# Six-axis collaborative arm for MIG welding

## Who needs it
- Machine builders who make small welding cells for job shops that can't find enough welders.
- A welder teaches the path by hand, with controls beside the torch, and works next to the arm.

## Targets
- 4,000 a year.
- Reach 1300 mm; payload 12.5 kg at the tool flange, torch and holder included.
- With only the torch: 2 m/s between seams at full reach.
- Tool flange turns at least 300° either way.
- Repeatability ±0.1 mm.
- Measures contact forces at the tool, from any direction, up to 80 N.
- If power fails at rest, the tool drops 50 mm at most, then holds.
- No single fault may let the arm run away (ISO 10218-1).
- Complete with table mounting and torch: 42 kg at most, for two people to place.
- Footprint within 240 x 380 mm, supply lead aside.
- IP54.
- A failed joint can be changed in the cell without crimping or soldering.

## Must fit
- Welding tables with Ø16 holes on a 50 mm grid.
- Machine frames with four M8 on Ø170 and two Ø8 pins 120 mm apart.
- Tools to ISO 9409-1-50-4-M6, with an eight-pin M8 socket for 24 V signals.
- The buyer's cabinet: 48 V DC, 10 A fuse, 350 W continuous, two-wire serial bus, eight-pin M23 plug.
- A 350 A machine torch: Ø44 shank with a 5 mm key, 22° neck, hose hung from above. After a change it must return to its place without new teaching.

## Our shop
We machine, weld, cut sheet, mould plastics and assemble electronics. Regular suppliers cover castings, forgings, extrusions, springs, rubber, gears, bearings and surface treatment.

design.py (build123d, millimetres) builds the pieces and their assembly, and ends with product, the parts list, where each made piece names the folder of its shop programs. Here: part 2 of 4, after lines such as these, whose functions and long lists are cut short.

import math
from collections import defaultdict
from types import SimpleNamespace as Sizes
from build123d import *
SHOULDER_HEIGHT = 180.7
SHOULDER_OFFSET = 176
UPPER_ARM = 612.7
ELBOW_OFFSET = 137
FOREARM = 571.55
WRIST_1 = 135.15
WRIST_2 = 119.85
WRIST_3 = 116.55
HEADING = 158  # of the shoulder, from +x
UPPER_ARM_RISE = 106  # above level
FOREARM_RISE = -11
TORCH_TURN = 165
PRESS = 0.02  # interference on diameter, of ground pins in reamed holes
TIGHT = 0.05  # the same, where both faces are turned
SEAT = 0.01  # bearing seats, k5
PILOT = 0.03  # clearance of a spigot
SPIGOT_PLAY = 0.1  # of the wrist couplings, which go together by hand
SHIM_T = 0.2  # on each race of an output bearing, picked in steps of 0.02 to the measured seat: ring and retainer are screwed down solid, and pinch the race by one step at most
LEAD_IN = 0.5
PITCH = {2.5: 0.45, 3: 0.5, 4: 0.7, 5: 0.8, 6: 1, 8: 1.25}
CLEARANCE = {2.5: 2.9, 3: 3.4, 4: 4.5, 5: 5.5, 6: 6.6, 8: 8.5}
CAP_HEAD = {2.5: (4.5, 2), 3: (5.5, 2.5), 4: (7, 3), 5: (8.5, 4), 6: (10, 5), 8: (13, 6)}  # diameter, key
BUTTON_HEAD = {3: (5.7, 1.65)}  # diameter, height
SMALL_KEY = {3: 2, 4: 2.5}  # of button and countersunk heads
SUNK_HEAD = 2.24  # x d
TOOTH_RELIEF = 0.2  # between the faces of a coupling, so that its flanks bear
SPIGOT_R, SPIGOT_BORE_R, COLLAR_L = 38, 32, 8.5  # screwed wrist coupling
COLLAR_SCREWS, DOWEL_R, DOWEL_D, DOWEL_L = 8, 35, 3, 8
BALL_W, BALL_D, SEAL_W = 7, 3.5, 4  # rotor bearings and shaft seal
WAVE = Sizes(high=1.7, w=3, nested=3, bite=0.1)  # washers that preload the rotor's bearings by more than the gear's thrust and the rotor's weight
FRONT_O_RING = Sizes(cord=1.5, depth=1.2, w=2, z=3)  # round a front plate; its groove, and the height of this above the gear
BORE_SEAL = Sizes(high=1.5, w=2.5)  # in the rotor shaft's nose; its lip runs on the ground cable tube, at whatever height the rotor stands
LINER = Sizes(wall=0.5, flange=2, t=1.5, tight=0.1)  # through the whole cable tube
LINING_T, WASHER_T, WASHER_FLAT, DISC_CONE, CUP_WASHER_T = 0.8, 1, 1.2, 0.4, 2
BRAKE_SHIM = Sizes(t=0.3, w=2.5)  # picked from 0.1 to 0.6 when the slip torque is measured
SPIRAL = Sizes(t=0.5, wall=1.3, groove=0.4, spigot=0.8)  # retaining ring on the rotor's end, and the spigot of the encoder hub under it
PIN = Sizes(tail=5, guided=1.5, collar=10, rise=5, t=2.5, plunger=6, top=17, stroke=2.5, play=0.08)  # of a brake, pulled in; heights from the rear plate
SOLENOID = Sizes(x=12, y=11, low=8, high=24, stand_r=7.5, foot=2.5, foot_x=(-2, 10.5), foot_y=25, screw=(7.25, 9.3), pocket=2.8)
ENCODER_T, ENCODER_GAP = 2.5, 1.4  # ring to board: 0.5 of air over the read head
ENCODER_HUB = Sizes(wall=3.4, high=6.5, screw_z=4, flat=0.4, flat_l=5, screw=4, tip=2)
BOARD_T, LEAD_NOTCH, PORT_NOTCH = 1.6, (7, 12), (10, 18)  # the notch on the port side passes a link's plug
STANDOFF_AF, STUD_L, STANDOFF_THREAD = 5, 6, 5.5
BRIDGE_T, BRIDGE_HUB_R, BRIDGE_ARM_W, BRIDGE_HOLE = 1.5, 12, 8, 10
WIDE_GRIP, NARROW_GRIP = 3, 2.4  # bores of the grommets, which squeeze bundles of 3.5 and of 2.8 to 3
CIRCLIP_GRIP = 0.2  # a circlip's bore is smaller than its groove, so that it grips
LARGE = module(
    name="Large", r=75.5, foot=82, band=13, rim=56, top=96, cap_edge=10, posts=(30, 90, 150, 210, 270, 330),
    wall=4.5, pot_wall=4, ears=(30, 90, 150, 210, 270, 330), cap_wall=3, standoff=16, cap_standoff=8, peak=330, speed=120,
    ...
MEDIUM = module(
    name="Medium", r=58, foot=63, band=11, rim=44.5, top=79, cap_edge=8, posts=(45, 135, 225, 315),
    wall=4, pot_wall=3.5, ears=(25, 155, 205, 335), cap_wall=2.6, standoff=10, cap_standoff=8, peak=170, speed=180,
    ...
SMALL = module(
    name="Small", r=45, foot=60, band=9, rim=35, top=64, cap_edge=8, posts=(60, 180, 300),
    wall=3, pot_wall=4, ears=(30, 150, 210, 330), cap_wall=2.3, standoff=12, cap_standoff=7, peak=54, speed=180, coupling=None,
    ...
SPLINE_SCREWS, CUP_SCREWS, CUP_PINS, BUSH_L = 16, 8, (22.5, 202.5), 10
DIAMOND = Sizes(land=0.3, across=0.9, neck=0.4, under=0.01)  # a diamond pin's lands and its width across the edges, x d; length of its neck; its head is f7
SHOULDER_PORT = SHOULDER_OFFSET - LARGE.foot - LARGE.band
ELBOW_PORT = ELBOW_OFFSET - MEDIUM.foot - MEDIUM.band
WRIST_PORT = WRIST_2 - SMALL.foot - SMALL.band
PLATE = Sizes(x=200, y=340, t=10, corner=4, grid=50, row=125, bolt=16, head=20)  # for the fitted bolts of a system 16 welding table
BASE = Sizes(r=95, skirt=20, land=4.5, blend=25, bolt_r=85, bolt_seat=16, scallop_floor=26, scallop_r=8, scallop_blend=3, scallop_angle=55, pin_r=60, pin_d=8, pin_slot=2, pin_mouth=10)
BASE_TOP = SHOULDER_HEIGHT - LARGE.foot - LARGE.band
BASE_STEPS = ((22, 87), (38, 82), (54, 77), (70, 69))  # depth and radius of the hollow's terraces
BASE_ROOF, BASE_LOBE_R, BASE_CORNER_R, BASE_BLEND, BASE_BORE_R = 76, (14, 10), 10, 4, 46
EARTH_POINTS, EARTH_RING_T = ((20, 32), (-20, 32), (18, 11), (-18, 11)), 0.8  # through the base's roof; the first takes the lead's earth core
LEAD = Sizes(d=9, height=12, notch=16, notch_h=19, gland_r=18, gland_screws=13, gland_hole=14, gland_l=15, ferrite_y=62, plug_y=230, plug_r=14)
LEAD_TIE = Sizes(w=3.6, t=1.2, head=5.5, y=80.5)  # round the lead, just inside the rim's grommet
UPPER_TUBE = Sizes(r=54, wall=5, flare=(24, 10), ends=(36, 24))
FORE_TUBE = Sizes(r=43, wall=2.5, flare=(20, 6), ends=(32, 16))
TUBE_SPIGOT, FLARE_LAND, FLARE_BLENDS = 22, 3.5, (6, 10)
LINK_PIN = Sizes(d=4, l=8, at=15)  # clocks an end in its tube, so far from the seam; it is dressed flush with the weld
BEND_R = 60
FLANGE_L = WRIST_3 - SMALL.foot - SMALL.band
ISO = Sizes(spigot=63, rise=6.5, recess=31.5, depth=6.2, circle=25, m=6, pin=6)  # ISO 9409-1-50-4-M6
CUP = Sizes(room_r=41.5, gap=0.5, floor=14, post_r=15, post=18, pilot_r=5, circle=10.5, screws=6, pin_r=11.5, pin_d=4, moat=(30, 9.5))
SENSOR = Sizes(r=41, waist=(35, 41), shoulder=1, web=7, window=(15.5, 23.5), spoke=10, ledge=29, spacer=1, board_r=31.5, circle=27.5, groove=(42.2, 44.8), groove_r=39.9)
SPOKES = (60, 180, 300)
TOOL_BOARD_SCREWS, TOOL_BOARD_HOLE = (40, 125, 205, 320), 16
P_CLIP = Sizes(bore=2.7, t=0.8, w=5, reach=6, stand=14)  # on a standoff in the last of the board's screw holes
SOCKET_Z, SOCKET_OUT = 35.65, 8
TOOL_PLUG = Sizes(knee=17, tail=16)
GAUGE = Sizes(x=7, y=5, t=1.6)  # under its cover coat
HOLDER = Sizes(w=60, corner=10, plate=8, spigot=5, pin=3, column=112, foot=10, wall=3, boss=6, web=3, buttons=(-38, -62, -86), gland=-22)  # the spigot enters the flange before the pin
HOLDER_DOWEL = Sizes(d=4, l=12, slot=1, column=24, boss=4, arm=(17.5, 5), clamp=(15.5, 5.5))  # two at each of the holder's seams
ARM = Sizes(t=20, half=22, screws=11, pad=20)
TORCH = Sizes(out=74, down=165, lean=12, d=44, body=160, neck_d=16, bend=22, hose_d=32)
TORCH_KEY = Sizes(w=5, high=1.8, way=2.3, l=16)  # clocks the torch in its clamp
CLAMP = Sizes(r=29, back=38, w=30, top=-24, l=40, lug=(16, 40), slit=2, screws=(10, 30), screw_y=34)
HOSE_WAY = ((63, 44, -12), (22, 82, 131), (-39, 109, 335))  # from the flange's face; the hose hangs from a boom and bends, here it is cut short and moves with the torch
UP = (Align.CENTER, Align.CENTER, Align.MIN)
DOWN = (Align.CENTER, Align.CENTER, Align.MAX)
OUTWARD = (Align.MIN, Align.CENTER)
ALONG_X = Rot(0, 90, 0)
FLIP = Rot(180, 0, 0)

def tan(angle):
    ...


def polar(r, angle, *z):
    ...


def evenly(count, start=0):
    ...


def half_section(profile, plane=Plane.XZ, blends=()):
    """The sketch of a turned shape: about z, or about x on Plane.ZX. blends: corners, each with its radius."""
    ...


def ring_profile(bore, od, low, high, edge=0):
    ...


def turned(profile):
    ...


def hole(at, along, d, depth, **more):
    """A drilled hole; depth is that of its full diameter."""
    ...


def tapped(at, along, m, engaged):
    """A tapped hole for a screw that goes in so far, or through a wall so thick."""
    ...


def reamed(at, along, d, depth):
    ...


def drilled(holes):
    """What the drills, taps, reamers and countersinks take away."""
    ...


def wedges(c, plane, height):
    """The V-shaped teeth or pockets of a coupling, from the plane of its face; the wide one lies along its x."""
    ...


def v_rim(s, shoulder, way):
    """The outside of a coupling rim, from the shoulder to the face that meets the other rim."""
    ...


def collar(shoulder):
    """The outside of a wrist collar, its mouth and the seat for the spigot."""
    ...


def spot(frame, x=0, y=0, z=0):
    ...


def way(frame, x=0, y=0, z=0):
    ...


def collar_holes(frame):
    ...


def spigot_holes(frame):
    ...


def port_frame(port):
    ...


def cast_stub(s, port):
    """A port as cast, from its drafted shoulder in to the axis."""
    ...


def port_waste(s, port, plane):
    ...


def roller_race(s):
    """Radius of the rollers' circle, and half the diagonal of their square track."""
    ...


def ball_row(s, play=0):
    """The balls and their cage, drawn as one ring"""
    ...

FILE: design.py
def make_ball_outer_ring(s):
    with BuildPart() as ring:
        revolve(half_section(ring_profile(s.ball.od - 3.8, s.ball.od, 0, BALL_W, 0.3)), Axis.Z)
        revolve(ball_row(s, 0.02), Axis.Z, mode=Mode.SUBTRACT)
    return ring.part


def make_ball_inner_ring(s):
    with BuildPart() as ring:
        revolve(half_section(ring_profile(s.ball.bore, s.ball.bore + 3.8, 0, BALL_W, 0.3)), Axis.Z)
        revolve(ball_row(s), Axis.Z)
    return ring.part


def lip_seal(shaft, od, w):  # drawn free: the lip is smaller than its shaft, the jacket larger than its seat
    lip, r = shaft / 2 - 0.15, od / 2 + 0.1
    return turned([(lip + 1, 0), (r, 0), (r, w), (r - 0.9, w), (r - 0.9, 0.9), (lip + 1.6, 0.9), (lip + 0.8, w - 0.4), (lip, w - 0.4), (lip, w - 1)])


def make_shaft_seal(s):
    return lip_seal(s.ball.bore, s.ball.seal_od, SEAL_W)


def make_output_seal(s):
    return lip_seal(2 * s.flange.shoulder, s.flange.seal_od, s.ring.t - 0.3)


def make_circular_spline(s):  # the fine teeth are drawn as smooth faces
    g = s.gear
    with BuildPart() as spline:
        revolve(half_section(ring_profile(g.pd + 0.15, g.od - SEAT, 0, g.w, LEAD_IN)), Axis.Z)
        with PolarLocations(g.circle, SPLINE_SCREWS):
            Hole((g.m + 0.5) / 2)
    return spline.part


def make_flexspline(s):
    g = s.gear
    r, t, top = g.pd / 2 - 0.2, g.pd / 80, g.length - 0.5
    with BuildPart() as cup:
        revolve(half_section([(g.bore / 2, 0, LEAD_IN), (g.boss / 2, 0), (g.boss / 2, t / 2), (r - t / 2, t / 2, 3 * t), (r - t / 2, top - g.w - t), (r, top - g.w), (r, top),
                              (r - 1.5 * t, top), (r - 1.5 * t, 1.5 * t, 2.5 * t), (g.boss / 2, 1.5 * t), (g.boss / 2, g.boss_t), (g.bore / 2, g.boss_t)]), Axis.Z)
        with PolarLocations(g.boss_circle, CUP_SCREWS):
            Hole(CLEARANCE[g.boss_m] / 2)
        with Locations(*[polar(g.pin_circle, a) for a in CUP_PINS]):
            Hole((g.pin[0] + PILOT) / 2)
    return cup.part


def make_wave_generator(s):  # large-bore cam in its thin ball bearing; the ellipse is drawn round
    g = s.gear
    r, balls, top = g.pd / 2 - 0.25 - 1.5 * g.pd / 80, 0.41 * g.pd, g.w - 1
    with BuildPart() as cam:
        revolve(half_section(ring_profile(s.cam_d, 2 * r, 0, top, 0.3)), Axis.Z)
        with Locations((s.cam_d / 2 - s.cam_flat + PILOT, 0, 0)):
            Box(1.5, 0.45 * s.cam_d, top, align=(Align.MIN, Align.CENTER, Align.MIN))
        revolve(half_section(ring_profile(2 * balls - g.pd / 18, 2 * balls + g.pd / 18, top - 2, top)), Axis.Z, mode=Mode.SUBTRACT)
        with PolarLocations(s.cam_d / 2 + 7, 2, 90):  # threads for the puller
            Hole(1.5)
    return cam.part


def make_stator(s):
    return turned(ring_profile(s.motor.gap_d, s.motor.od, 0, s.motor.stack))


def make_end_winding(s):
    m = s.motor
    with BuildPart() as winding:
        revolve(half_section([(m.gap_d / 2 + 0.5, 0), (m.od / 2 - m.rim, 0), (m.od / 2 - m.rim, m.overhang, 1.2), (m.gap_d / 2 + 0.5, m.overhang, 1.2)]), Axis.Z)
    return winding.part


def make_magnet_rotor(s):
    return turned(ring_profile(s.motor.bore, s.motor.gap_d - 1.2, 0, s.motor.stack, 0.3))


def make_tail_bush(s):
    return turned(ring_profile(s.tube.od + 0.08, s.tube.bush + TIGHT, 0, BUSH_L, 0.3))


def make_brake_lining(s):
    return turned(ring_profile(s.ball.bore + 0.3, s.lining_od, 0, LINING_T))


def make_wave_washer(s):  # its crests are drawn a little into what they press
    outer, middle = s.ball.od / 2 - 0.2, (WAVE.high - WAVE.nested * s.wave.t) / 2
    with BuildPart() as washer:
        with BuildLine(mode=Mode.PRIVATE):
            rims = [Spline(*[polar(r, a, middle + polar(middle + WAVE.bite, s.wave.waves * a)[0]) for a in evenly(8 * s.wave.waves)], periodic=True).edge() for r in (outer - WAVE.w, outer)]
        add(Solid.extrude(Face.make_surface_from_curves(*rims), (0, 0, s.wave.t)))
    return washer.part


def make_bore_seal(s):  # drawn free: a U that opens toward the grease, its lips spread wider than their room
    lip, r, w = s.tube.od / 2, s.tube.od / 2 + BORE_SEAL.high, BORE_SEAL.w
    return turned([(lip - 0.15, 0, 0.15), (lip + 0.3, 0), (lip + 0.6, w - 0.9), (r - 0.4, w - 0.9), (r - 0.4, 0), (r + 0.1, 0), (r + 0.1, w, 0.2), (lip + 0.2, w)])


def make_front_o_ring(s):
    with BuildPart() as ring:
        Torus((s.gear.hatch - FRONT_O_RING.depth) / 2, FRONT_O_RING.cord / 2)
    return ring.part


def bearing_shim_sizes(s):
    """Bore and outside of the shims on the outer and on the inner race."""
    middle = 2 * roller_race(s)[0]
    return (max(middle + 2, s.flange.seal_od), s.roller.od - 0.2), (s.roller.bore + 0.2, 2 * s.retainer.r)


def make_bearing_shim(s, race):
    return turned(ring_profile(*bearing_shim_sizes(s)[race], 0, SHIM_T))


def make_brake_shim(s):
    return turned(ring_profile(s.tail_d + 0.1, s.tail_d + 2 * BRAKE_SHIM.w, 0, BRAKE_SHIM.t))


def make_spiral_ring(s):  # it has no lugs, so it is balanced and clears the read head
    r = s.tail_d / 2 - SPIRAL.groove - CIRCLIP_GRIP / 2
    with BuildPart() as ring:
        revolve(half_section(ring_profile(2 * r, 2 * (r + SPIRAL.wall), 0, SPIRAL.t)), Axis.Z)
        Box(s.tail_d, 1.5, SPIRAL.t, align=(Align.MIN, Align.CENTER, Align.MIN), mode=Mode.SUBTRACT)
    return ring.part


def make_wire_liner(s):
    r = (s.tube.bore + LINER.tight) / 2
    bore, length = r - LINER.wall, s.z_tail - s.z_ceiling
    with BuildPart() as liner:
        revolve(half_section([(bore, -LINER.t), (r + LINER.flange, -LINER.t), (r + LINER.flange, 0), (r, 0), (r, length, 0.2), (bore, length)]), Axis.Z)
        fillet(liner.edges().filter_by(GeomType.CIRCLE).group_by(Axis.Z)[0].sort_by(SortBy.RADIUS)[0], LINER.t)
    return liner.part


def make_disc_spring(s):  # pressed onto the flat of its curve, where 0.1 more or less changes its force by under a tenth; its rim is drawn a little into what it presses
    bore, r, t, bite = s.disc.bore / 2, s.disc.od / 2, s.disc.t, 0.2
    return turned([(bore, DISC_CONE), (r, -bite), (r, t - bite), (bore, DISC_CONE + t)])


def make_circlip(groove, t):
    r = (groove - CIRCLIP_GRIP) / 2
    with BuildPart() as clip:
        with BuildSketch():
            Circle(r + 2.6)
            with Locations((r + 2.2, 0)):
                RectangleRounded(4.4, 10, 1)
            Circle(r, mode=Mode.SUBTRACT)
            Rectangle(2 * r, 2, align=OUTWARD, mode=Mode.SUBTRACT)
            with Locations((r + 2.2, 3), (r + 2.2, -3)):
                Circle(1, mode=Mode.SUBTRACT)
        extrude(amount=t)
    return clip.part


def make_motor_encoder_ring(s):
    return turned(ring_profile(s.magnet_bore, s.encoders[0], 0, ENCODER_T, 0.1))


def make_output_encoder_ring(s):
    bore, r, hub = s.tube.od / 2 + SEAT, s.encoders[1] / 2, s.tube.od / 2 + ENCODER_HUB.wall
    with BuildPart() as ring:
        revolve(half_section([(bore, 0, 0.1), (r, 0), (r, 2), (hub, 2), (hub, ENCODER_HUB.high), (bore, ENCODER_HUB.high)]), Axis.Z)
        with Locations(Pos(0, 0, ENCODER_HUB.screw_z) * ALONG_X):
            Cylinder(1.5, hub, align=UP, mode=Mode.SUBTRACT)
    return ring.part


def make_encoder_screw():
    length, tip = ENCODER_HUB.screw, ENCODER_HUB.tip / 2
    with BuildPart() as screw:
        revolve(half_section([(0, -length), (1.5, -length, 1.5 - tip), (1.5, 0), (0, 0)]), Axis.Z)
        extrude(hex_socket(1.5, 0), -1.2, mode=Mode.SUBTRACT)
    return screw.part


def make_brake_solenoid():
    """Its stand closes round the pin's collar, and is open toward the star."""
    b, tail, collar, plunger = SOLENOID, PIN.tail / 2 + 0.3, PIN.collar / 2 + 0.3, PIN.plunger / 2
    with BuildPart() as frame:
        Cylinder(b.stand_r, b.low + 1.5, align=UP)
        split(bisect_by=Plane.YZ.offset(b.foot_x[0]))
        with Locations((b.foot_x[0], 0, 0)):
            Box(b.foot_x[1] - b.foot_x[0], b.foot_y, b.foot, align=(Align.MIN, Align.CENTER, Align.MIN))
        with Locations((0, 0, b.low)):
            Box(b.x, b.y, b.high - b.low, align=UP)
        with Locations((b.screw[0], b.screw[1], b.foot), (b.screw[0], -b.screw[1], b.foot)):
            Hole(CLEARANCE[3] / 2)
        revolve(half_section([(0, 0), (tail, 0), (tail, b.foot), (collar, b.foot), (collar, b.low), (plunger, b.low), (plunger, PIN.top),
                              (b.pocket / 2, PIN.top), (b.pocket / 2, b.high - 1), (0, b.high - 1)]), Axis.Z, mode=Mode.SUBTRACT)
    return frame.part


def make_brake_pin():
    """Drawn pulled in, as when the arm has power. Its collar drops between the star's arms, and has a square edge that they can't lift; plunger and tail are guided on both sides of it."""
    tail, collar, plunger, top = (PIN.tail - PIN.play) / 2, PIN.collar / 2, (PIN.plunger - PIN.play) / 2, PIN.rise + PIN.t
    return turned([(0, -PIN.guided), (tail, -PIN.guided, 0.3), (tail, PIN.rise), (collar, PIN.rise), (collar, top), (plunger, top), (plunger, PIN.top), (0, PIN.top)])


def make_brake_spring():  # 14 turns of 0.25 wire, 12 long when free: 1 N out, 1.7 N pulled in, which throws the pin home in 3.9 ms; drawn as a sleeve
    return turned(ring_profile(1.9, 2.4, 0, SOLENOID.high - 1 - PIN.top))


def make_standoff(length, m=3):
    with BuildPart() as standoff:
        with BuildSketch():
            RegularPolygon(STANDOFF_AF / 2, 6, major_radius=False)
        extrude(amount=length)
        Cylinder(m / 2, STUD_L, align=DOWN)
        with Locations((0, 0, length)):
            Hole(m / 2, STANDOFF_THREAD)
    return standoff.part


def make_bridge_grommet(size):
    r, bore = BRIDGE_HOLE / 2, size / 2
    return turned([(bore, -1.5, LEAD_IN), (r + 1.5, -1.5, LEAD_IN), (r + 1.5, 0), (r, 0), (r, BRIDGE_T), (r + 1.5, BRIDGE_T), (r + 1.5, BRIDGE_T + 1.5, LEAD_IN), (bore, BRIDGE_T + 1.5, LEAD_IN)])


def make_notch_grommet(size):
    (depth, width), edge = PORT_NOTCH, LEAD_NOTCH[0] / 2
    with BuildPart() as grommet:
        for low, high, lip in ((-1, 0, 0.5), (0, BOARD_T, 0), (BOARD_T, BOARD_T + 1, 1)):
            with BuildSketch(Plane.XY.offset(low)):
                with Locations((edge, 0)):
                    RectangleRounded(2 * (depth + lip), width + 2 * lip, 2 + lip)
            extrude(amount=high - low)
        split(bisect_by=Plane.YZ.offset(edge - 1), keep=Keep.BOTTOM)
        Hole(size / 2)
    return grommet.part


def hex_socket(key, top):
    with BuildSketch(Plane.XY.offset(top)) as socket:
        RegularPolygon(key / 2, 6, major_radius=False)
    return socket.sketch


def make_cap_screw(m, length):
    head, key = CAP_HEAD[m]
    with BuildPart() as screw:
        revolve(half_section([(0, -length), (m / 2, -length), (m / 2, 0), (head / 2, 0), (head / 2, m, m / 10), (0, m)]), Axis.Z)
        extrude(hex_socket(key, m), -0.55 * m, mode=Mode.SUBTRACT)
    return screw.part


def make_countersunk_screw(m, length):
    head = SUNK_HEAD * m
    with BuildPart() as screw:
        revolve(half_section([(0, -length), (m / 2, -length), (m / 2, (m - head) / 2), (head / 2, 0), (0, 0)]), Axis.Z)
        extrude(hex_socket(SMALL_KEY[m], 0), -0.45 * m, mode=Mode.SUBTRACT)
    return screw.part


def make_button_screw(m, length):
    head, high = BUTTON_HEAD[m]
    with BuildPart() as screw:
        with BuildSketch(Plane.XZ):
            with BuildLine():
                Polyline((m / 2, high), (0, high), (0, -length), (m / 2, -length), (m / 2, 0), (head / 2, 0), (head / 2, 0.3))
                RadiusArc((m / 2, high), (head / 2, 0.3), m)
            make_face()
        revolve(axis=Axis.Z)
        extrude(hex_socket(SMALL_KEY[m], high), -1.1, mode=Mode.SUBTRACT)
    return screw.part


def make_dowel(d, length):
    return turned([(0, 0), (d / 2, 0, d / 10), (d / 2, length, d / 10), (0, length)])


def make_diamond_pin(d, length):
    """A round shank, a neck for the grinding wheel, and a head that four flats relieve to two lands, which face along y."""
    head, neck, middle = (d - DIAMOND.under) / 2, DIAMOND.across * d / 2, length / 2
    land = DIAMOND.land * d / 2
    y = math.sqrt(head ** 2 - land ** 2)
    with BuildPart() as pin:
        revolve(half_section([(0, 0), (d / 2, 0, d / 10), (d / 2, middle - DIAMOND.neck), (neck, middle - DIAMOND.neck), (neck, middle),
                              (head, middle), (head, length, d / 10), (0, length)]), Axis.Z)
        with BuildSketch(Plane.XY.offset(middle)):
            Polygon((neck, 0), (2 * land - neck, -2 * y), (d, -2 * y), (d, 2 * y), (2 * land - neck, 2 * y), align=None)
            mirror(about=Plane.YZ)
        extrude(amount=length, mode=Mode.SUBTRACT)
    return pin.part


# ================================================================ plate and base
BASE_BOLTS = evenly(4, 45)
BASE_CONE = ((BASE.r, BASE.skirt), (LARGE.r, BASE_TOP - BASE.land))
CONE_BLENDS = [(corner, BASE.blend) for corner in BASE_CONE]
TABLE_BOLTS = [((k - 1.5) * PLATE.grid, side * PLATE.row) for side in (-1, 1) for k in range(4)]


def plate_outline():
    with BuildSketch() as outline:
        RectangleRounded(PLATE.x, PLATE.y, PLATE.corner)
    return outline.sketch


def plate_holes():
    down = (0, 0, -1)
    return [*(hole((x, y, PLATE.t), down, PLATE.bolt - 0.5, PLATE.t + 2, ream=PLATE.bolt, countersink=PLATE.head) for x, y in TABLE_BOLTS),
            *(tapped(polar(BASE.bolt_r, a, PLATE.t), down, 8, PLATE.t) for a in BASE_BOLTS),
            *(reamed((side * BASE.pin_r, 0, PLATE.t), down, BASE.pin_d - PRESS, PLATE.t + 2) for side in (1, -1))]


def make_table_plate():
    with BuildPart() as plate:
        extrude(plate_outline(), PLATE.t)
        add(drilled(plate_holes()), mode=Mode.SUBTRACT)
    return plate.part


def make_table_bolt():  # drawn down to the table's top: the rest of the shank, whose balls lock under the table, is left off with the table
    r, head = (PLATE.bolt - PILOT) / 2, PLATE.head / 2
    with BuildPart() as bolt:
        revolve(half_section([(0, -PLATE.t), (r, -PLATE.t), (r, r - head), (head, 0), (0, 0)]), Axis.Z)
        extrude(hex_socket(4, 0), -3, mode=Mode.SUBTRACT)
    return bolt.part


def base_profile():
    bore, depth = LARGE.coupling.bore, BASE_STEPS[-1][0]
    return [(LEAD.gland_hole / 2, depth), (BASE_BORE_R, depth), (BASE_BORE_R, 0), (BASE.r, 0, LEAD_IN), *BASE_CONE, (LARGE.r, BASE_TOP), *v_rim(LARGE, BASE_TOP, 1),
            (bore, BASE_TOP + LARGE.band / 2), (bore, BASE_ROOF), (LEAD.gland_hole / 2, BASE_ROOF)]


def base_terrace(r):
    """One level of the hollow, with the lobes that carry bolts and pins."""
    bolt_lobe, pin_lobe = BASE_LOBE_R
    with BuildSketch() as terrace:
        Circle(r)
        with PolarLocations(BASE.bolt_r, 4, 45):
            Circle(bolt_lobe, mode=Mode.SUBTRACT)
        with PolarLocations(BASE.pin_r + 20, 2):
            SlotCenterToCenter(40, 2 * pin_lobe, mode=Mode.SUBTRACT)
        offset(amount=-BASE_CORNER_R)
        offset(amount=BASE_CORNER_R)
    return terrace.sketch


def base_hollow(depth, r):
    with BuildPart() as hollow:
        extrude(base_terrace(r), depth, dir=(0, 0, 1))
        fillet(hollow.edges().group_by(Axis.Z)[-1], BASE_BLEND)
    return hollow.part


def base_scallop():
    """The open V round a bolt's head, on +x."""
    tip = BASE.bolt_r + 1 - BASE.scallop_r / math.sin(math.radians(BASE.scallop_angle))
    with BuildSketch() as scallop:
        Polygon((tip, 0), (tip + 32, -32 * tan(BASE.scallop_angle)), (tip + 32, 32 * tan(BASE.scallop_angle)), align=None)
        fillet(scallop.vertices().sort_by(Axis.X)[0], BASE.scallop_r)
    return scallop.sketch


def base_scallop_cut():
    with BuildPart() as cut:
        extrude(Pos(0, 0, BASE.scallop_floor) * base_scallop(), BASE_TOP, dir=(0, 0, 1))
        fillet(cut.edges().group_by(Axis.Z)[0].sort_by(Axis.X)[:-1], BASE.scallop_blend)
    return cut.part


def base_top_holes():
    top = BASE.scallop_floor + BASE.scallop_blend
    return [hole(polar(BASE.bolt_r, a, top), (0, 0, -1), 13.5, top - BASE.bolt_seat, flat=True) for a in BASE_BOLTS]


def base_under_holes():
    up, roof = (0, 0, 1), BASE_STEPS[-1][0]
    pin = {**reamed((-BASE.pin_r, 0, 0), up, BASE.pin_d + PILOT, 10), "countersink": BASE.pin_mouth}
    return [*(hole(polar(BASE.bolt_r, a, 0), up, CLEARANCE[8], BASE.bolt_seat + 1) for a in BASE_BOLTS), pin,
            *(tapped(polar(LEAD.gland_screws, a, roof), up, 3, BASE_ROOF - roof) for a in (60, 240)), *(tapped((x, y, roof), up, 3, BASE_ROOF - roof) for x, y in EARTH_POINTS)]


def base_pin_slot(width=BASE.pin_d + PILOT):
    with BuildSketch() as slot:
        with Locations((BASE.pin_r, 0)):
            SlotCenterToCenter(BASE.pin_slot, width)
    return slot.sketch


def make_base():
    with BuildPart() as base:
        revolve(half_section(base_profile(), blends=CONE_BLENDS), Axis.Z)
        for depth, r in BASE_STEPS:
            add(base_hollow(depth, r), mode=Mode.SUBTRACT)
        with Locations(*[Rot(0, 0, a) for a in BASE_BOLTS]):
            add(base_scallop_cut(), mode=Mode.SUBTRACT)
        extrude(base_pin_slot(), 9, mode=Mode.SUBTRACT)
        extrude(base_pin_slot(BASE.pin_mouth), 2, taper=45, mode=Mode.SUBTRACT)
        with Locations((0, BASE.r, 0)):  # notch for the lead
            Box(LEAD.notch, 30, LEAD.notch_h, align=UP, mode=Mode.SUBTRACT)
        add(wedges(LARGE.coupling, Plane(Pos(0, 0, BASE_TOP + LARGE.band / 2) * FLIP), LARGE.coupling.pocket), mode=Mode.SUBTRACT)
        add(drilled(base_top_holes()), mode=Mode.SUBTRACT)
        add(drilled(base_under_holes()), mode=Mode.SUBTRACT)
    return base.part


def make_lead_gland():
    with BuildPart() as gland:
        revolve(half_section([(0, -LEAD.gland_l), (7.5, -LEAD.gland_l, 1.5), (7.5, -3), (LEAD.gland_r, -3, LEAD_IN), (LEAD.gland_r, 0), (LEAD.gland_hole / 2 - 0.1, 0), (LEAD.gland_hole / 2 - 0.1, 2, LEAD_IN), (0, 2)]), Axis.Z)
        extrude(hex_socket(17, -6), -6)
        Hole(LEAD.d / 2)
        with PolarLocations(LEAD.gland_screws, 2, 60):
            Hole(CLEARANCE[3] / 2)
    return gland.part


def make_lead_grommet():
    with BuildPart() as grommet:
        with Locations((0, BASE.r - 4.5, 0)):
            Box(LEAD.notch + 4, 14, LEAD.notch_h, align=UP)
        with BuildSketch():  # grooves that take the base's wall
            Circle(BASE.r)
            Circle(BASE_STEPS[0][1], mode=Mode.SUBTRACT)
            Rectangle(LEAD.notch, 3 * BASE.r, mode=Mode.SUBTRACT)
        extrude(amount=LEAD.notch_h, mode=Mode.SUBTRACT)
        with Locations(Pos(0, BASE.r, LEAD.height) * Rot(90, 0, 0)):
            Cylinder(LEAD.d / 2, 40, mode=Mode.SUBTRACT)
    return grommet.part


def make_lead_tie():
    r = LEAD.d / 2
    with BuildPart() as tie:
        revolve(half_section(ring_profile(LEAD.d, LEAD.d + 2 * LEAD_TIE.t, -LEAD_TIE.w / 2, LEAD_TIE.w / 2)), Axis.Z)
        with Locations((-r - LEAD_TIE.t / 2, 0, 0)):
            Box(4, LEAD_TIE.head, LEAD_TIE.head, align=(Align.MAX, Align.CENTER, Align.CENTER))
    return tie.part


def make_lead_ferrite():
    r, half = LEAD.height, 14
    with BuildPart() as case:
        revolve(half_section(ring_profile(LEAD.d, 2 * r, -half, half, 1)), Axis.Z)
        with PolarLocations(r, 2, 90):  # seams of the two shells
            Box(2, 0.6, 2 * half, mode=Mode.SUBTRACT)
        with Locations((0, 0, half / 2), (0, 0, -half / 2)), PolarLocations(r, 2, 55, 140):  # windows of their catches
            Box(2.4, 3, 3, mode=Mode.SUBTRACT)
    return case.part


def make_lead_plug():
    with BuildPart() as plug:
        revolve(half_section([(0, 0), (9, 0, 1), (9, 12), (12.5, 14), (12.5, 48), (LEAD.plug_r, 48, LEAD_IN), (LEAD.plug_r, 70, 1), (11.5, 70), (11.5, 60), (0, 60)]), Axis.Z)
        extrude(hex_socket(21, 3), 8)
        with Locations((0, 0, 59)):
            with PolarLocations(14.6, 12, 15):  # flutes of the coupling nut
                Cylinder(1.5, 16, mode=Mode.SUBTRACT)
    return plug.part


# ================================================================ tubes and elbow
UPPER_TUBE_L = UPPER_ARM - SHOULDER_PORT - LARGE.band - ELBOW_PORT - MEDIUM.band - sum(UPPER_TUBE.ends)
FORE_TUBE_L = FOREARM - ELBOW_PORT - MEDIUM.band - WRIST_PORT - SMALL.band - sum(FORE_TUBE.ends)


def tube_holes(tube, length):
    """Both are reamed in the set-up that faces the ends, and so clock one end of the link to the other."""
    return [reamed((tube.r, 0, z), (-1, 0, 0), LINK_PIN.d - PRESS, tube.wall + 2) for z in (LINK_PIN.at, length - LINK_PIN.at)]


def make_tube(tube, length):
    with BuildPart() as piece:
        revolve(half_section(ring_profile(2 * (tube.r - tube.wall), 2 * tube.r, 0, length), Plane.YZ), Axis.Z)
        add(drilled(tube_holes(tube, length)), mode=Mode.SUBTRACT)
    return piece.part


def make_link_pin():
    return turned([(0, -LINK_PIN.l), (LINK_PIN.d / 2, -LINK_PIN.l, LEAD_IN), (LINK_PIN.d / 2, 0), (0, 0)])


def make_wire_clip(c):  # about the bundle's axis; its foot is curved to the wall
    with BuildPart() as clip:
        with BuildSketch():
            Circle(c.bore / 2 + 1.4)
            Rectangle(c.stand + 1, 3, align=OUTWARD)
            with Locations((c.stand - 1.5, 0)):
                Rectangle(3, c.foot, align=OUTWARD)
            with Locations((c.stand - c.wall_r, 0)):
                Circle(c.wall_r, mode=Mode.INTERSECT)
            Circle(c.bore / 2, mode=Mode.SUBTRACT)
        extrude(amount=c.l / 2, both=True)
    return clip.part

def tube_end_profile(s, tube, end, teeth=-TOOTH_RELIEF):
    """A flared end, with z = 0 at the edge of its band. The lathe is too short for a tube in one piece: the ends are welded on."""
    flare, length = tube.flare[end], tube.ends[end]
    spigot = tube.r - tube.wall - 0.15
    outside = [(s.r, 0, 0.3), (s.r, FLARE_LAND), (tube.r, FLARE_LAND + flare), (tube.r, length), (spigot, length), (spigot, length + TUBE_SPIGOT, 1)]
    if s.coupling:
        c, face, bore = s.coupling, -s.band / 2 - teeth, spigot - 3
        if bore < c.bore:
            inside = [(bore, length + TUBE_SPIGOT, LEAD_IN), (bore, flare), (c.bore, flare - 8)]
        else:
            inside = [(bore, length + TUBE_SPIGOT, LEAD_IN), (bore, 10), (c.bore, 5)]
        return [(c.bore, face), (c.crest, face), *v_rim(s, 0, -1)[2::-1], *outside, *inside]
    r, bore = SPIGOT_R - SPIGOT_PLAY / 2, spigot - 3
    return [(SPIGOT_BORE_R, -s.band, LEAD_IN), (r, -s.band, LEAD_IN), (r, 0), *outside, (bore, length + TUBE_SPIGOT, LEAD_IN), (bore, 8), (SPIGOT_BORE_R, 3)]


def flare_blends(s, tube, end):
    return list(zip(((s.r, FLARE_LAND), (tube.r, FLARE_LAND + tube.flare[end])), FLARE_BLENDS))


def link_pin_frame(s, tube, end):
    """On the tube's outside, in line with an end's wide tooth, or opposite its dowel."""
    return Rot(0, 0, 0 if s.coupling else 180) * Pos(tube.r, 0, tube.ends[end] + LINK_PIN.at) * ALONG_X


def link_pin_hole(s, tube, end):
    at = link_pin_frame(s, tube, end)
    return reamed(spot(at, z=-tube.wall), way(at, z=-1), LINK_PIN.d + PILOT, 5.5)


def make_tube_end(s, tube, end):
    with BuildPart() as piece:
        revolve(half_section(tube_end_profile(s, tube, end), blends=flare_blends(s, tube, end)), Axis.Z)
        add(drilled([link_pin_hole(s, tube, end)]), mode=Mode.SUBTRACT)
        if s.coupling:
            add(wedges(s.coupling, Plane(Pos(0, 0, -s.band / 2) * FLIP), s.coupling.tooth))
        else:
            add(drilled(spigot_holes(Pos(0, 0, -s.band))), mode=Mode.SUBTRACT)
    return piece.part


def elbow_sweep(r):
    """A quarter turn from the +z port to the +x port."""
    with BuildPart() as bend:
        with BuildSketch(Plane.XY.offset(BEND_R)):
            Circle(r)
        revolve(axis=Axis((BEND_R, 0, BEND_R), (0, -1, 0)), revolution_arc=90)
    return bend.part


def elbow_skin():
    s = MEDIUM
    stub = [(0, BEND_R), (s.r, BEND_R), (s.r, ELBOW_PORT + 1), *cast_stub(s, ELBOW_PORT)[1:]]
    with BuildPart() as skin:
        add(elbow_sweep(s.r))
        revolve(half_section(stub), Axis.Z)
        revolve(half_section(stub, Plane.ZX), Axis.X)
    return skin.part


def elbow_core(reach=30):
    s, end = MEDIUM, ELBOW_PORT - 5
    with BuildPart() as core:
        add(elbow_sweep(s.room_r))
        split(bisect_by=Plane.XY.offset(end), keep=Keep.BOTTOM)
        split(bisect_by=Plane.YZ.offset(end), keep=Keep.BOTTOM)
        with Locations(Pos(0, 0, end - 1), port_frame(end - 1)):
            Cylinder(s.coupling.bore - 1, reach, align=UP)
    return core.part


def make_elbow_bend():
    s = MEDIUM
    with BuildPart() as elbow:
        add(elbow_skin())
        add(elbow_core(), mode=Mode.SUBTRACT)
        revolve(port_waste(s, ELBOW_PORT, Plane.XZ), Axis.Z, mode=Mode.SUBTRACT)
        revolve(port_waste(s, ELBOW_PORT, Plane.ZX), Axis.X, mode=Mode.SUBTRACT)
        for face in (Pos(0, 0, ELBOW_PORT + s.band / 2), port_frame(ELBOW_PORT + s.band / 2)):
            add(wedges(s.coupling, Plane(face * FLIP), s.coupling.pocket), mode=Mode.SUBTRACT)
    return elbow.part


# ================================================================ tool flange and force sensor
ISO_BOLTS = evenly(4, 45)


def tool_flange_profile():
    top, pilot = FLANGE_L - SENSOR.shoulder - CUP.gap, CUP.pilot_r - PILOT / 2
    return [(0, ISO.depth), (ISO.recess / 2, ISO.depth), (ISO.recess / 2, 0, LEAD_IN), (ISO.spigot / 2, 0, LEAD_IN), (ISO.spigot / 2, ISO.rise), (SMALL.r, ISO.rise, 3), (SMALL.r, top, 0.3),
            (CUP.room_r, top, 0.8), (CUP.room_r, CUP.moat[1]), CUP.moat, (CUP.moat[0], CUP.floor), (CUP.post_r, CUP.floor), (CUP.post_r, CUP.post), (pilot, CUP.post), (pilot, CUP.post + 3, LEAD_IN), (0, CUP.post + 3)]


def tool_face_holes():
    holes = [*(tapped(polar(ISO.circle, a, 0), (0, 0, 1), ISO.m, 7) for a in ISO_BOLTS), reamed((ISO.circle, 0, 0), (0, 0, 1), ISO.pin + SEAT, 7)]
    return [{**h, "countersink": ISO.m + 2 * LEAD_IN} for h in holes]


def tool_post_holes():
    screws = [tapped(polar(CUP.circle, a, CUP.post), (0, 0, -1), 4, 7) for a in evenly(CUP.screws, 30)]
    return [*screws, reamed((CUP.pin_r, 0, CUP.post), (0, 0, -1), CUP.pin_d - PRESS, DOWEL_L / 2 + 1)]


def socket_hole():
    return hole((SMALL.r, 0, SOCKET_Z), (-1, 0, 0), 7.5, 7, tap=8, tap_depth=5.5, pitch=0.5)


def make_tool_flange():
    with BuildPart() as flange:
        revolve(half_section(tool_flange_profile()), Axis.Z)
        add(drilled([*tool_face_holes(), *tool_post_holes(), socket_hole()]), mode=Mode.SUBTRACT)
    return flange.part


def sensor_body_profile():  # its shoulder carries the joint's band, clear of the flange's rim
    under = FLANGE_L - SENSOR.shoulder
    return [(CUP.pilot_r, CUP.post, LEAD_IN), (SENSOR.waist[0], CUP.post, LEAD_IN), SENSOR.waist, (SENSOR.r, SENSOR.waist[1], LEAD_IN), (SENSOR.r, under), (SMALL.r, under), (SMALL.r, FLANGE_L),
            *collar(FLANGE_L), (SPIGOT_BORE_R, SENSOR.ledge), (SENSOR.window[1] + 0.5, SENSOR.ledge), (SENSOR.window[1] + 0.5, CUP.post + SENSOR.web), (CUP.pilot_r, CUP.post + SENSOR.web)]


def sensor_windows():
    """Three curved slots leave the spokes that bend under load; they bear the torque at which a wrist's brake slips."""
    mid, width = sum(SENSOR.window) / 2, SENSOR.window[1] - SENSOR.window[0]
    clear = math.degrees((SENSOR.spoke + width) / 2 / mid)
    with BuildSketch() as windows:
        for angle in SPOKES:
            with BuildLine(mode=Mode.PRIVATE):
                arc = CenterArc((0, 0), mid, angle + clear, 120 - 2 * clear)
            SlotArc(arc, width)
    return windows.sketch


def sensor_hub_holes():
    top = CUP.post + SENSOR.web
    screws = [hole(polar(CUP.circle, a, top), (0, 0, -1), CLEARANCE[4], SENSOR.web + 0.3) for a in evenly(CUP.screws, 30)]
    return [*screws, reamed((CUP.pin_r, 0, top), (0, 0, -1), CUP.pin_d + PILOT, SENSOR.web + 1.5)]


def sensor_rim_holes():
    board = [tapped(polar(SENSOR.circle, a, SENSOR.ledge), (0, 0, -1), 2.5, 5.4) for a in TOOL_BOARD_SCREWS]
    return [*board, *collar_holes(Pos(0, 0, FLANGE_L) * Rot(0, 0, 180)), hole((SENSOR.waist[0], 0, SOCKET_Z), (-1, 0, 0), 9.5, 5)]


def make_sensor_body():
    with BuildPart() as body:
        revolve(half_section(sensor_body_profile()), Axis.Z)
        revolve(half_section(ring_profile(2 * SENSOR.groove_r, 2 * SENSOR.r + 2, *SENSOR.groove)), Axis.Z, mode=Mode.SUBTRACT)
        extrude(sensor_windows(), SENSOR.ledge, dir=(0, 0, 1), mode=Mode.SUBTRACT)
        add(drilled(sensor_hub_holes() + sensor_rim_holes()), mode=Mode.SUBTRACT)
    return body.part


def make_sensor_o_ring():
    with BuildPart() as ring:
        Torus(SENSOR.groove_r + 0.85, 1)
    return ring.part


def make_strain_gauge():
    with BuildPart() as gauge:
        Box(GAUGE.x, GAUGE.y, GAUGE.t, align=UP)
    return gauge.part


def tool_board_outline():
    with BuildSketch() as outline:
        Circle(SENSOR.board_r)
        Circle(TOOL_BOARD_HOLE / 2, mode=Mode.SUBTRACT)
    return outline.sketch


def make_tool_board():
    with BuildPart() as board:
        extrude(tool_board_outline(), BOARD_T)
        with Locations(*[polar(SENSOR.circle, a, BOARD_T) for a in TOOL_BOARD_SCREWS]):
            Hole(1.35)
    return board.part


def make_p_clip():  # its screw stands at the origin, and the wires run along y
    c, r = P_CLIP, P_CLIP.bore / 2 + P_CLIP.t
    with BuildPart() as clip:
        with BuildSketch(Plane.XZ):
            with Locations((-c.reach, 0)):
                Rectangle(c.reach + 3, 2 * c.t, align=(Align.MIN, Align.MIN))
            with Locations((-c.reach, r)):
                Circle(r)
                Circle(c.bore / 2, mode=Mode.SUBTRACT)
        extrude(amount=c.w / 2, both=True)
        Hole(CLEARANCE[2.5] / 2)
    return clip.part


def make_board_spacer():
    return turned(ring_profile(2.7, 5, 0, SENSOR.spacer))


def make_tool_socket():  # M8, eight pins
    return turned([(0, -6), (4, -6), (4, 0), (5.5, 0), (5.5, 2, 0.3), (4, 2), (4, SOCKET_OUT, 0.3), (0, SOCKET_OUT)])


def make_tool_plug():  # angled
    with BuildPart() as plug:
        revolve(half_section([(4, 2.5), (5.5, 2.5, LEAD_IN), (5.5, 12), (4.8, 12), (4.8, 22, 1), (0, 22), (0, SOCKET_OUT), (4, SOCKET_OUT)]), Axis.Z)
        with Locations(Pos(0, 0, TOOL_PLUG.knee) * ALONG_X):
            Cone(3.8, 3, TOOL_PLUG.tail, align=UP)
    return plug.part


# ================================================================ torch holder and torch
TORCH_AXIS = Pos(TORCH.out, 0, -TORCH.down) * Rot(0, TORCH.lean, 0)
COLUMN_END = -HOLDER.plate - HOLDER.column
ARM_TOP = COLUMN_END - HOLDER.foot
CLAMP_SEAT, ARM_FLAT = TORCH_AXIS * Pos(0, 0, CLAMP.top - CLAMP.l), Rot(-90, 0, 0)
TIE_SCREW, TIE_SINK, HOLDER_PIN_L = 130, 7, 10


def dowel_holes(seats, side, pressed=True):
    """Seats lie in a seam with their z across it; side: the way that the holes run from there."""
    return [reamed(spot(at), way(at, z=side), HOLDER_DOWEL.d + (-PRESS if pressed else PILOT), HOLDER_DOWEL.l / 2 + 1) for at in seats]


def dowel_slot(seats):
    """The second dowel of a pair slides in a slot that points at the first, so that their pitch may stray."""
    x, y, _ = spot(seats[1])
    with BuildSketch() as slot, Locations((x, y)):
        SlotCenterToCenter(HOLDER_DOWEL.slot, HOLDER_DOWEL.d + PILOT, rotation=math.degrees(math.atan2(y, x)))
    return slot.sketch


def column_dowels(z):
    return [Pos(0, side * HOLDER_DOWEL.column, z) for side in (1, -1)]


def arm_dowels(z):
    return [Pos(side * HOLDER_DOWEL.arm[0], side * HOLDER_DOWEL.arm[1], z) for side in (1, -1)]


def clamp_dowels(frame=Location()):
    return [frame * Pos(-CLAMP.back, side * HOLDER_DOWEL.clamp[1], CLAMP.l / 2 + side * HOLDER_DOWEL.clamp[0]) * ALONG_X for side in (1, -1)]


def clamp_pin_place(frame):
    """The clamp's second dowel is a diamond pin with an edge toward the first, so that their pitch may stray."""
    along, across = HOLDER_DOWEL.clamp
    return clamp_dowels(frame)[1] * Pos(0, 0, -HOLDER_DOWEL.l / 2) * Rot(0, 0, -math.degrees(math.atan2(across, along)))


def holder_outline():
    with BuildSketch() as outline:
        RectangleRounded(HOLDER.w, HOLDER.w, HOLDER.corner)
    return outline.sketch


def holder_plate_holes():
    return [*(hole(polar(ISO.circle, a, 0), (0, 0, -1), CLEARANCE[6], HOLDER.plate + 0.3) for a in ISO_BOLTS), reamed((ISO.circle, 0, 0), (0, 0, -1), ISO.pin - PRESS, HOLDER.plate + 1),
            *({**h, "depth": HOLDER.plate + 1} for h in dowel_holes(column_dowels(0)[:1], -1, pressed=False))]


def make_holder_plate():
    r = (ISO.recess - PILOT) / 2
    with BuildPart() as plate:
        extrude(holder_outline(), -HOLDER.plate)
        revolve(half_section([(0, 0), (r, 0), (r, HOLDER.spigot, LEAD_IN), (0, HOLDER.spigot)]), Axis.Z)
        add(drilled(holder_plate_holes()), mode=Mode.SUBTRACT)
        extrude(dowel_slot(column_dowels(0)), -HOLDER.plate, mode=Mode.SUBTRACT)
    return plate.part


def column_section():
    """An extrusion with a channel for a tie screw in each corner and two bosses for dowels."""
    inner = HOLDER.w - 2 * HOLDER.wall
    with BuildSketch() as void:
        RectangleRounded(inner, inner, HOLDER.corner - HOLDER.wall)
        with PolarLocations(ISO.circle, 4, 45):
            Circle(HOLDER.boss, mode=Mode.SUBTRACT)
            Rectangle(ISO.circle, HOLDER.web, align=OUTWARD, mode=Mode.SUBTRACT)
        fillet([v for v in void.vertices() if abs(abs(v.X) - abs(v.Y)) < HOLDER.web], 1.5)
        with PolarLocations(HOLDER_DOWEL.column + HOLDER_DOWEL.boss, 2, 90):
            SlotCenterToCenter(2 * HOLDER_DOWEL.boss, 2 * HOLDER_DOWEL.boss, mode=Mode.SUBTRACT)
    with BuildSketch() as section:
        add(holder_outline())
        add(void.sketch, mode=Mode.SUBTRACT)
        with PolarLocations(ISO.circle, 4, 45):
            Circle(CLEARANCE[6] / 2, mode=Mode.SUBTRACT)
    return section.sketch


def column_holes():
    buttons = [hole((-HOLDER.w / 2, 0, z), (1, 0, 0), 11.2, 6, tap=12, tap_depth=4.6, pitch=0.75) for z in HOLDER.buttons]
    return [*buttons, hole((HOLDER.w / 2, 0, HOLDER.gland), (-1, 0, 0), 7, 7, tap=8, tap_depth=5, pitch=1), *dowel_holes(column_dowels(-HOLDER.plate), -1), *dowel_holes(column_dowels(COLUMN_END), 1)]


def make_button_column():
    with BuildPart() as column:
        extrude(Pos(0, 0, COLUMN_END) * column_section(), HOLDER.column)
        add(drilled(column_holes()), mode=Mode.SUBTRACT)
    return column.part


def holder_foot_holes():
    """From below: the tie screws with their counterbores, the arm's two screws, and the dowels of column and arm."""
    up = (0, 0, 1)
    return [*(hole(polar(ISO.circle, a, 0), up, CLEARANCE[6], HOLDER.foot + 0.3) for a in ISO_BOLTS), *(hole((x, 0, 0), up, CLEARANCE[6], HOLDER.foot + 0.3) for x in (ARM.screws, -ARM.screws)),
            *(hole(polar(ISO.circle, a, 0), up, 11, TIE_SINK, flat=True) for a in ISO_BOLTS),
            *({**h, "depth": HOLDER.foot + 1} for h in dowel_holes([column_dowels(0)[0], arm_dowels(0)[0]], 1, pressed=False))]


def make_holder_foot():
    with BuildPart() as foot:
        extrude(holder_outline(), HOLDER.foot)
        for tool in drilled(holder_foot_holes()):
            add(tool, mode=Mode.SUBTRACT)
        for seats in (column_dowels(0), arm_dowels(0)):
            extrude(dowel_slot(seats), HOLDER.foot, mode=Mode.SUBTRACT)
    return foot.part


def on_torch(x, z):
    """A point beside the torch's axis, in the plane of the arm."""
    return tuple(spot(TORCH_AXIS, x, 0, z)[::2])


def torch_arm_outline():
    face, back, low = -CLAMP.back, -CLAMP.back - ARM.pad, CLAMP.top - CLAMP.l
    with BuildSketch() as outline:
        Polygon((ARM.half, ARM_TOP), (-ARM.half, ARM_TOP), (-ARM.half, ARM_TOP - 20), on_torch(back, CLAMP.top + 4), on_torch(back, low), on_torch(face, low), on_torch(face, 4), align=None)
        fillet(outline.vertices().sort_by_distance((*on_torch(back, CLAMP.top + 4), 0))[0], 8)
    return outline.sketch


def torch_arm_holes():
    along = (*way(TORCH_AXIS, x=1)[::2], 0)
    return [*(tapped((x, ARM_TOP, 0), (0, -1, 0), 6, 10) for x in (ARM.screws, -ARM.screws)),
            *(hole((*on_torch(-CLAMP.back - ARM.pad, CLAMP.top - z), 0), along, CLEARANCE[6], ARM.pad + 0.5) for z in CLAMP.screws),
            *dowel_holes([ARM_FLAT * at for at in arm_dowels(ARM_TOP)] + clamp_dowels(ARM_FLAT * CLAMP_SEAT * Pos(0.2, 0, 0)), -1)]


def make_torch_arm():
    with BuildPart() as arm:
        extrude(torch_arm_outline(), ARM.t / 2, both=True)
        add(drilled(torch_arm_holes()), mode=Mode.SUBTRACT)
    return arm.part


def torch_clamp_section(bore):
    with BuildSketch() as section:
        Circle(CLAMP.r)
        Rectangle(CLAMP.back, CLAMP.w, align=(Align.MAX, Align.CENTER))
        Rectangle(*CLAMP.lug, align=(Align.CENTER, Align.MAX))
        fillet([v for v in section.vertices() if abs(v.Y) > 0.01], 2)
        Circle(bore / 2, mode=Mode.SUBTRACT)
    return section.sketch


def torch_clamp_holes():
    half = CLAMP.lug[0] / 2
    return [*(tapped((-CLAMP.back, 0, z), (1, 0, 0), 6, 10) for z in CLAMP.screws), *(tapped((-half, -CLAMP.screw_y, z), (1, 0, 0), 5, half + 0.5) for z in CLAMP.screws),
            *(hole((half, -CLAMP.screw_y, z), (-1, 0, 0), CLEARANCE[5], half) for z in CLAMP.screws), *dowel_holes(clamp_dowels(), 1, pressed=False)]


def make_torch_clamp():
    with BuildPart() as clamp:
        extrude(torch_clamp_section(TORCH.d), CLAMP.l)
        Box(CLAMP.slit, 50, CLAMP.l, align=(Align.CENTER, Align.MAX, Align.MIN), mode=Mode.SUBTRACT)
        Box(TORCH.d / 2 + TORCH_KEY.way, TORCH_KEY.w, CLAMP.l, align=(Align.MIN, Align.CENTER, Align.MIN), mode=Mode.SUBTRACT)
        for tool in drilled(torch_clamp_holes()):
            add(tool, mode=Mode.SUBTRACT)
    return clamp.part


def make_torch_body():
    r, end = TORCH.d / 2, -TORCH.body
    with BuildPart() as body:
        revolve(half_section([(0, end), (12, end), (r - 1, end + 8), (r - 1, end + 22), (r - 3, end + 22), (r - 3, end + 25), (r, end + 25, 1), (r, CLAMP.top), (r + 2, CLAMP.top), (r + 2, 0, 3), (0, 0)]), Axis.Z)
        with Locations((0, 0, CLAMP.top)):
            Box(r + TORCH_KEY.high, TORCH_KEY.w - PILOT, TORCH_KEY.l, align=(Align.MIN, Align.CENTER, Align.MAX))
    return body.part


NECK = Sizes(straight=12, radius=60, nose=22)
NECK_END = Pos(-NECK.radius, 0, -NECK.straight) * Rot(0, TORCH.bend, 0) * Pos(NECK.radius, 0, -NECK.nose)


def make_torch_neck():
    with BuildPart() as neck:
        with BuildLine(Plane.XZ):
            first = Line((0, 0), (0, -NECK.straight))
            bend = TangentArc(first @ 1, tuple(spot(NECK_END, z=NECK.nose)[::2]), tangent=(0, -1))
            Line(bend @ 1, tuple(spot(NECK_END)[::2]))
        with BuildSketch():
            Circle(TORCH.neck_d / 2)
        sweep()
    return neck.part


def make_torch_nozzle():  # gas nozzle round the contact tip and the wire
    return turned([(0, -50), (0.6, -50), (0.6, -40), (3, -38), (3, -12), (8, -12), (8, -28), (6.5, -40), (7.5, -40), (10, -27), (10, 0, 1), (0, 0)])


def make_torch_hose():
    with BuildPart() as hose:
        with BuildLine():
            Spline(tuple(spot(TORCH_AXIS)), *HOSE_WAY, tangents=(tuple(way(TORCH_AXIS, z=1)), (-0.25, 0.1, 1)))
        with BuildSketch(Plane(TORCH_AXIS)):
            Circle(TORCH.hose_d / 2)
        sweep()
    return hose.part


def make_teach_button():
    return turned([(0, -14), (5, -14), (5, -6), (6, -6), (6, 0), (8.5, 0), (8.5, 4, 1), (5, 4), (5, 8), (8, 8), (8, 14, 2), (0, 14)])


def make_button_gland():
    with BuildPart() as gland:
        revolve(half_section([(0, -5), (4, -5), (4, 0), (5, 0), (5, 12, 1.5), (0, 12)]), Axis.Z)
        extrude(hex_socket(11, 0), 7)
        Hole(2)
    return gland.part


# ================================================================ where the links stand
def frame(origin, x, z):
    return Plane(origin, x_dir=x, z_dir=z).location


FOOT = Pos(0, 0, PLATE.t)
J1 = FOOT * Pos(0, 0, SHOULDER_HEIGHT) * Rot(0, 0, HEADING)
J2 = J1 * frame((SHOULDER_OFFSET, 0, 0), (0, 1, 0), (1, 0, 0)) * Rot(0, 0, UPPER_ARM_RISE)
J3 = J2 * Pos(UPPER_ARM, 0, 0) * Rot(0, 0, 180)
ELBOW = J2 * Pos(UPPER_ARM, 0, -ELBOW_OFFSET) * Rot(0, 0, FOREARM_RISE - UPPER_ARM_RISE)
J4 = ELBOW * frame((FOREARM, 0, 0), (-1, 0, 0), (0, 0, -1))
J5 = J4 * Rot(0, 0, FOREARM_RISE) * frame((0, 0, -WRIST_1), (0, 0, 1), (1, 0, 0))
J6 = J5 * frame((0, 0, -WRIST_2), (0, 0, 1), (0, -1, 0))
TOOL = J6 * Pos(0, 0, -WRIST_3) * Rot(0, 0, TORCH_TURN)

# ================================================================ parts list, joins and order of assembly
GREY, BLUE, BRIGHT = "#97969a paint", "#a3c6e8 plastic", "aluminium"
ALU, HARD_ALU, CAST_ALU, PROFILE_ALU, STEEL = "aluminium 6061-T6", "aluminium 7075-T6", "aluminium A356", "aluminium 6063-T6", "alloy steel 42CrMo4"  # castings are treated to T6
LINKS = ["base", "shoulder", "upper arm", "forearm", "wrist 1", "wrist 2", "tool"]
places, clips, bodies = defaultdict(list), defaultdict(list), defaultdict(list, {link: [] for link in LINKS})
pieces, joins, joints, couples, drives, stops, springs, order = {}, [], [], [], [], [], [], []


def made(name, material, finish, **more):
    pieces[name] = dict(folder=name.lower().replace(" ", "_"), material=material, finish=finish, **more)
    return name


def bought(name, sold_as, material=None, finish=None, grams=None, **more):
    pieces[name] = {k: v for k, v in dict(bought=sold_as, material=material, finish=finish, grams=grams, **more).items() if v is not None}
    return name


def screw(m, length, kind="Cap"):
    """Cap screws are class 12.9, the other heads 10.9; all go in with medium thread locker but those of the caps, whose plastic it would crack."""
    standard = {"Cap": "ISO4762", "Countersunk": "ISO10642", "Button": "ISO7380", "Set": "ISO4026"}[kind]
    return bought(f"{kind} screw M{m}x{length}", f"{standard} M{m}x{length}")


def diamond_pin(name, d, length):
    return bought(name, f"hardened diamond pin {d} x {length}, steel, shank m6, head f7", "hardened steel", "ground steel")


def circlip(name, shaft, t):
    return bought(name, f"external circlip {shaft} x {t}", "spring steel", "blackened steel", round(0.08 * shaft, 1), flexible=True)


def thread(male, d, pitch, start, end):
    return {"male": male, "d": d, "pitch": pitch, "from": [0, 0, start], "to": [0, 0, end]}


def standoff(length, m=3):
    threads = [thread(True, m, PITCH[m], 0, -STUD_L), thread(False, m, PITCH[m], length, length - STANDOFF_THREAD)]
    return bought(f"Standoff {length}", f"hexagon standoff M{m} x {length}, male-female, {STANDOFF_AF} across flats", "brass", "nickel", round(0.15 * length, 1), threads=threads)


def shim(name, bore, od, t):
    return bought(name, f"shim ring {bore:g} x {od:g} x {t}, thickness picked from a set", "steel", "bright steel")


def grommet(place, bore, seat, grams):
    name = f"{place} grommet" if bore == WIDE_GRIP else f"Narrow {place.lower()} grommet"
    return bought(name, f"slit rubber grommet, bore {bore}, for {seat}", "rubber EPDM", "black rubber", grams)


def copy(name, body, at):
    places[name].append(at)
    bodies[body].append(f"{name}-{len(places[name])}")
    return bodies[body][-1]


def put(steps, copies, source, travel):
    steps.append({"put": list(copies), "from": source, "travel": travel})


def fit(steps, name, body, at, source=None, travel=60):
    """Places one copy and puts it in; without a source, it is the first of its group."""
    new = copy(name, body, at)
    put(steps, [new], source, travel) if source else steps.append({"put": [new]})
    return new


def drive_in(steps, name, body, seats, travel=40):
    """Screws or standoffs with one axis, each coming from its head's side."""
    new = [copy(name, body, at) for at in seats]
    put(steps, new, way(seats[0], z=1), travel)
    return new


def group(steps, name, built, source, travel):
    steps.append({"group": name, "steps": built})
    put(steps, ["@" + name], source, travel)


def circle_of(at, r, angles, z, turn=Location()):
    return [at * Pos(*polar(r, a, z)) * turn for a in angles]
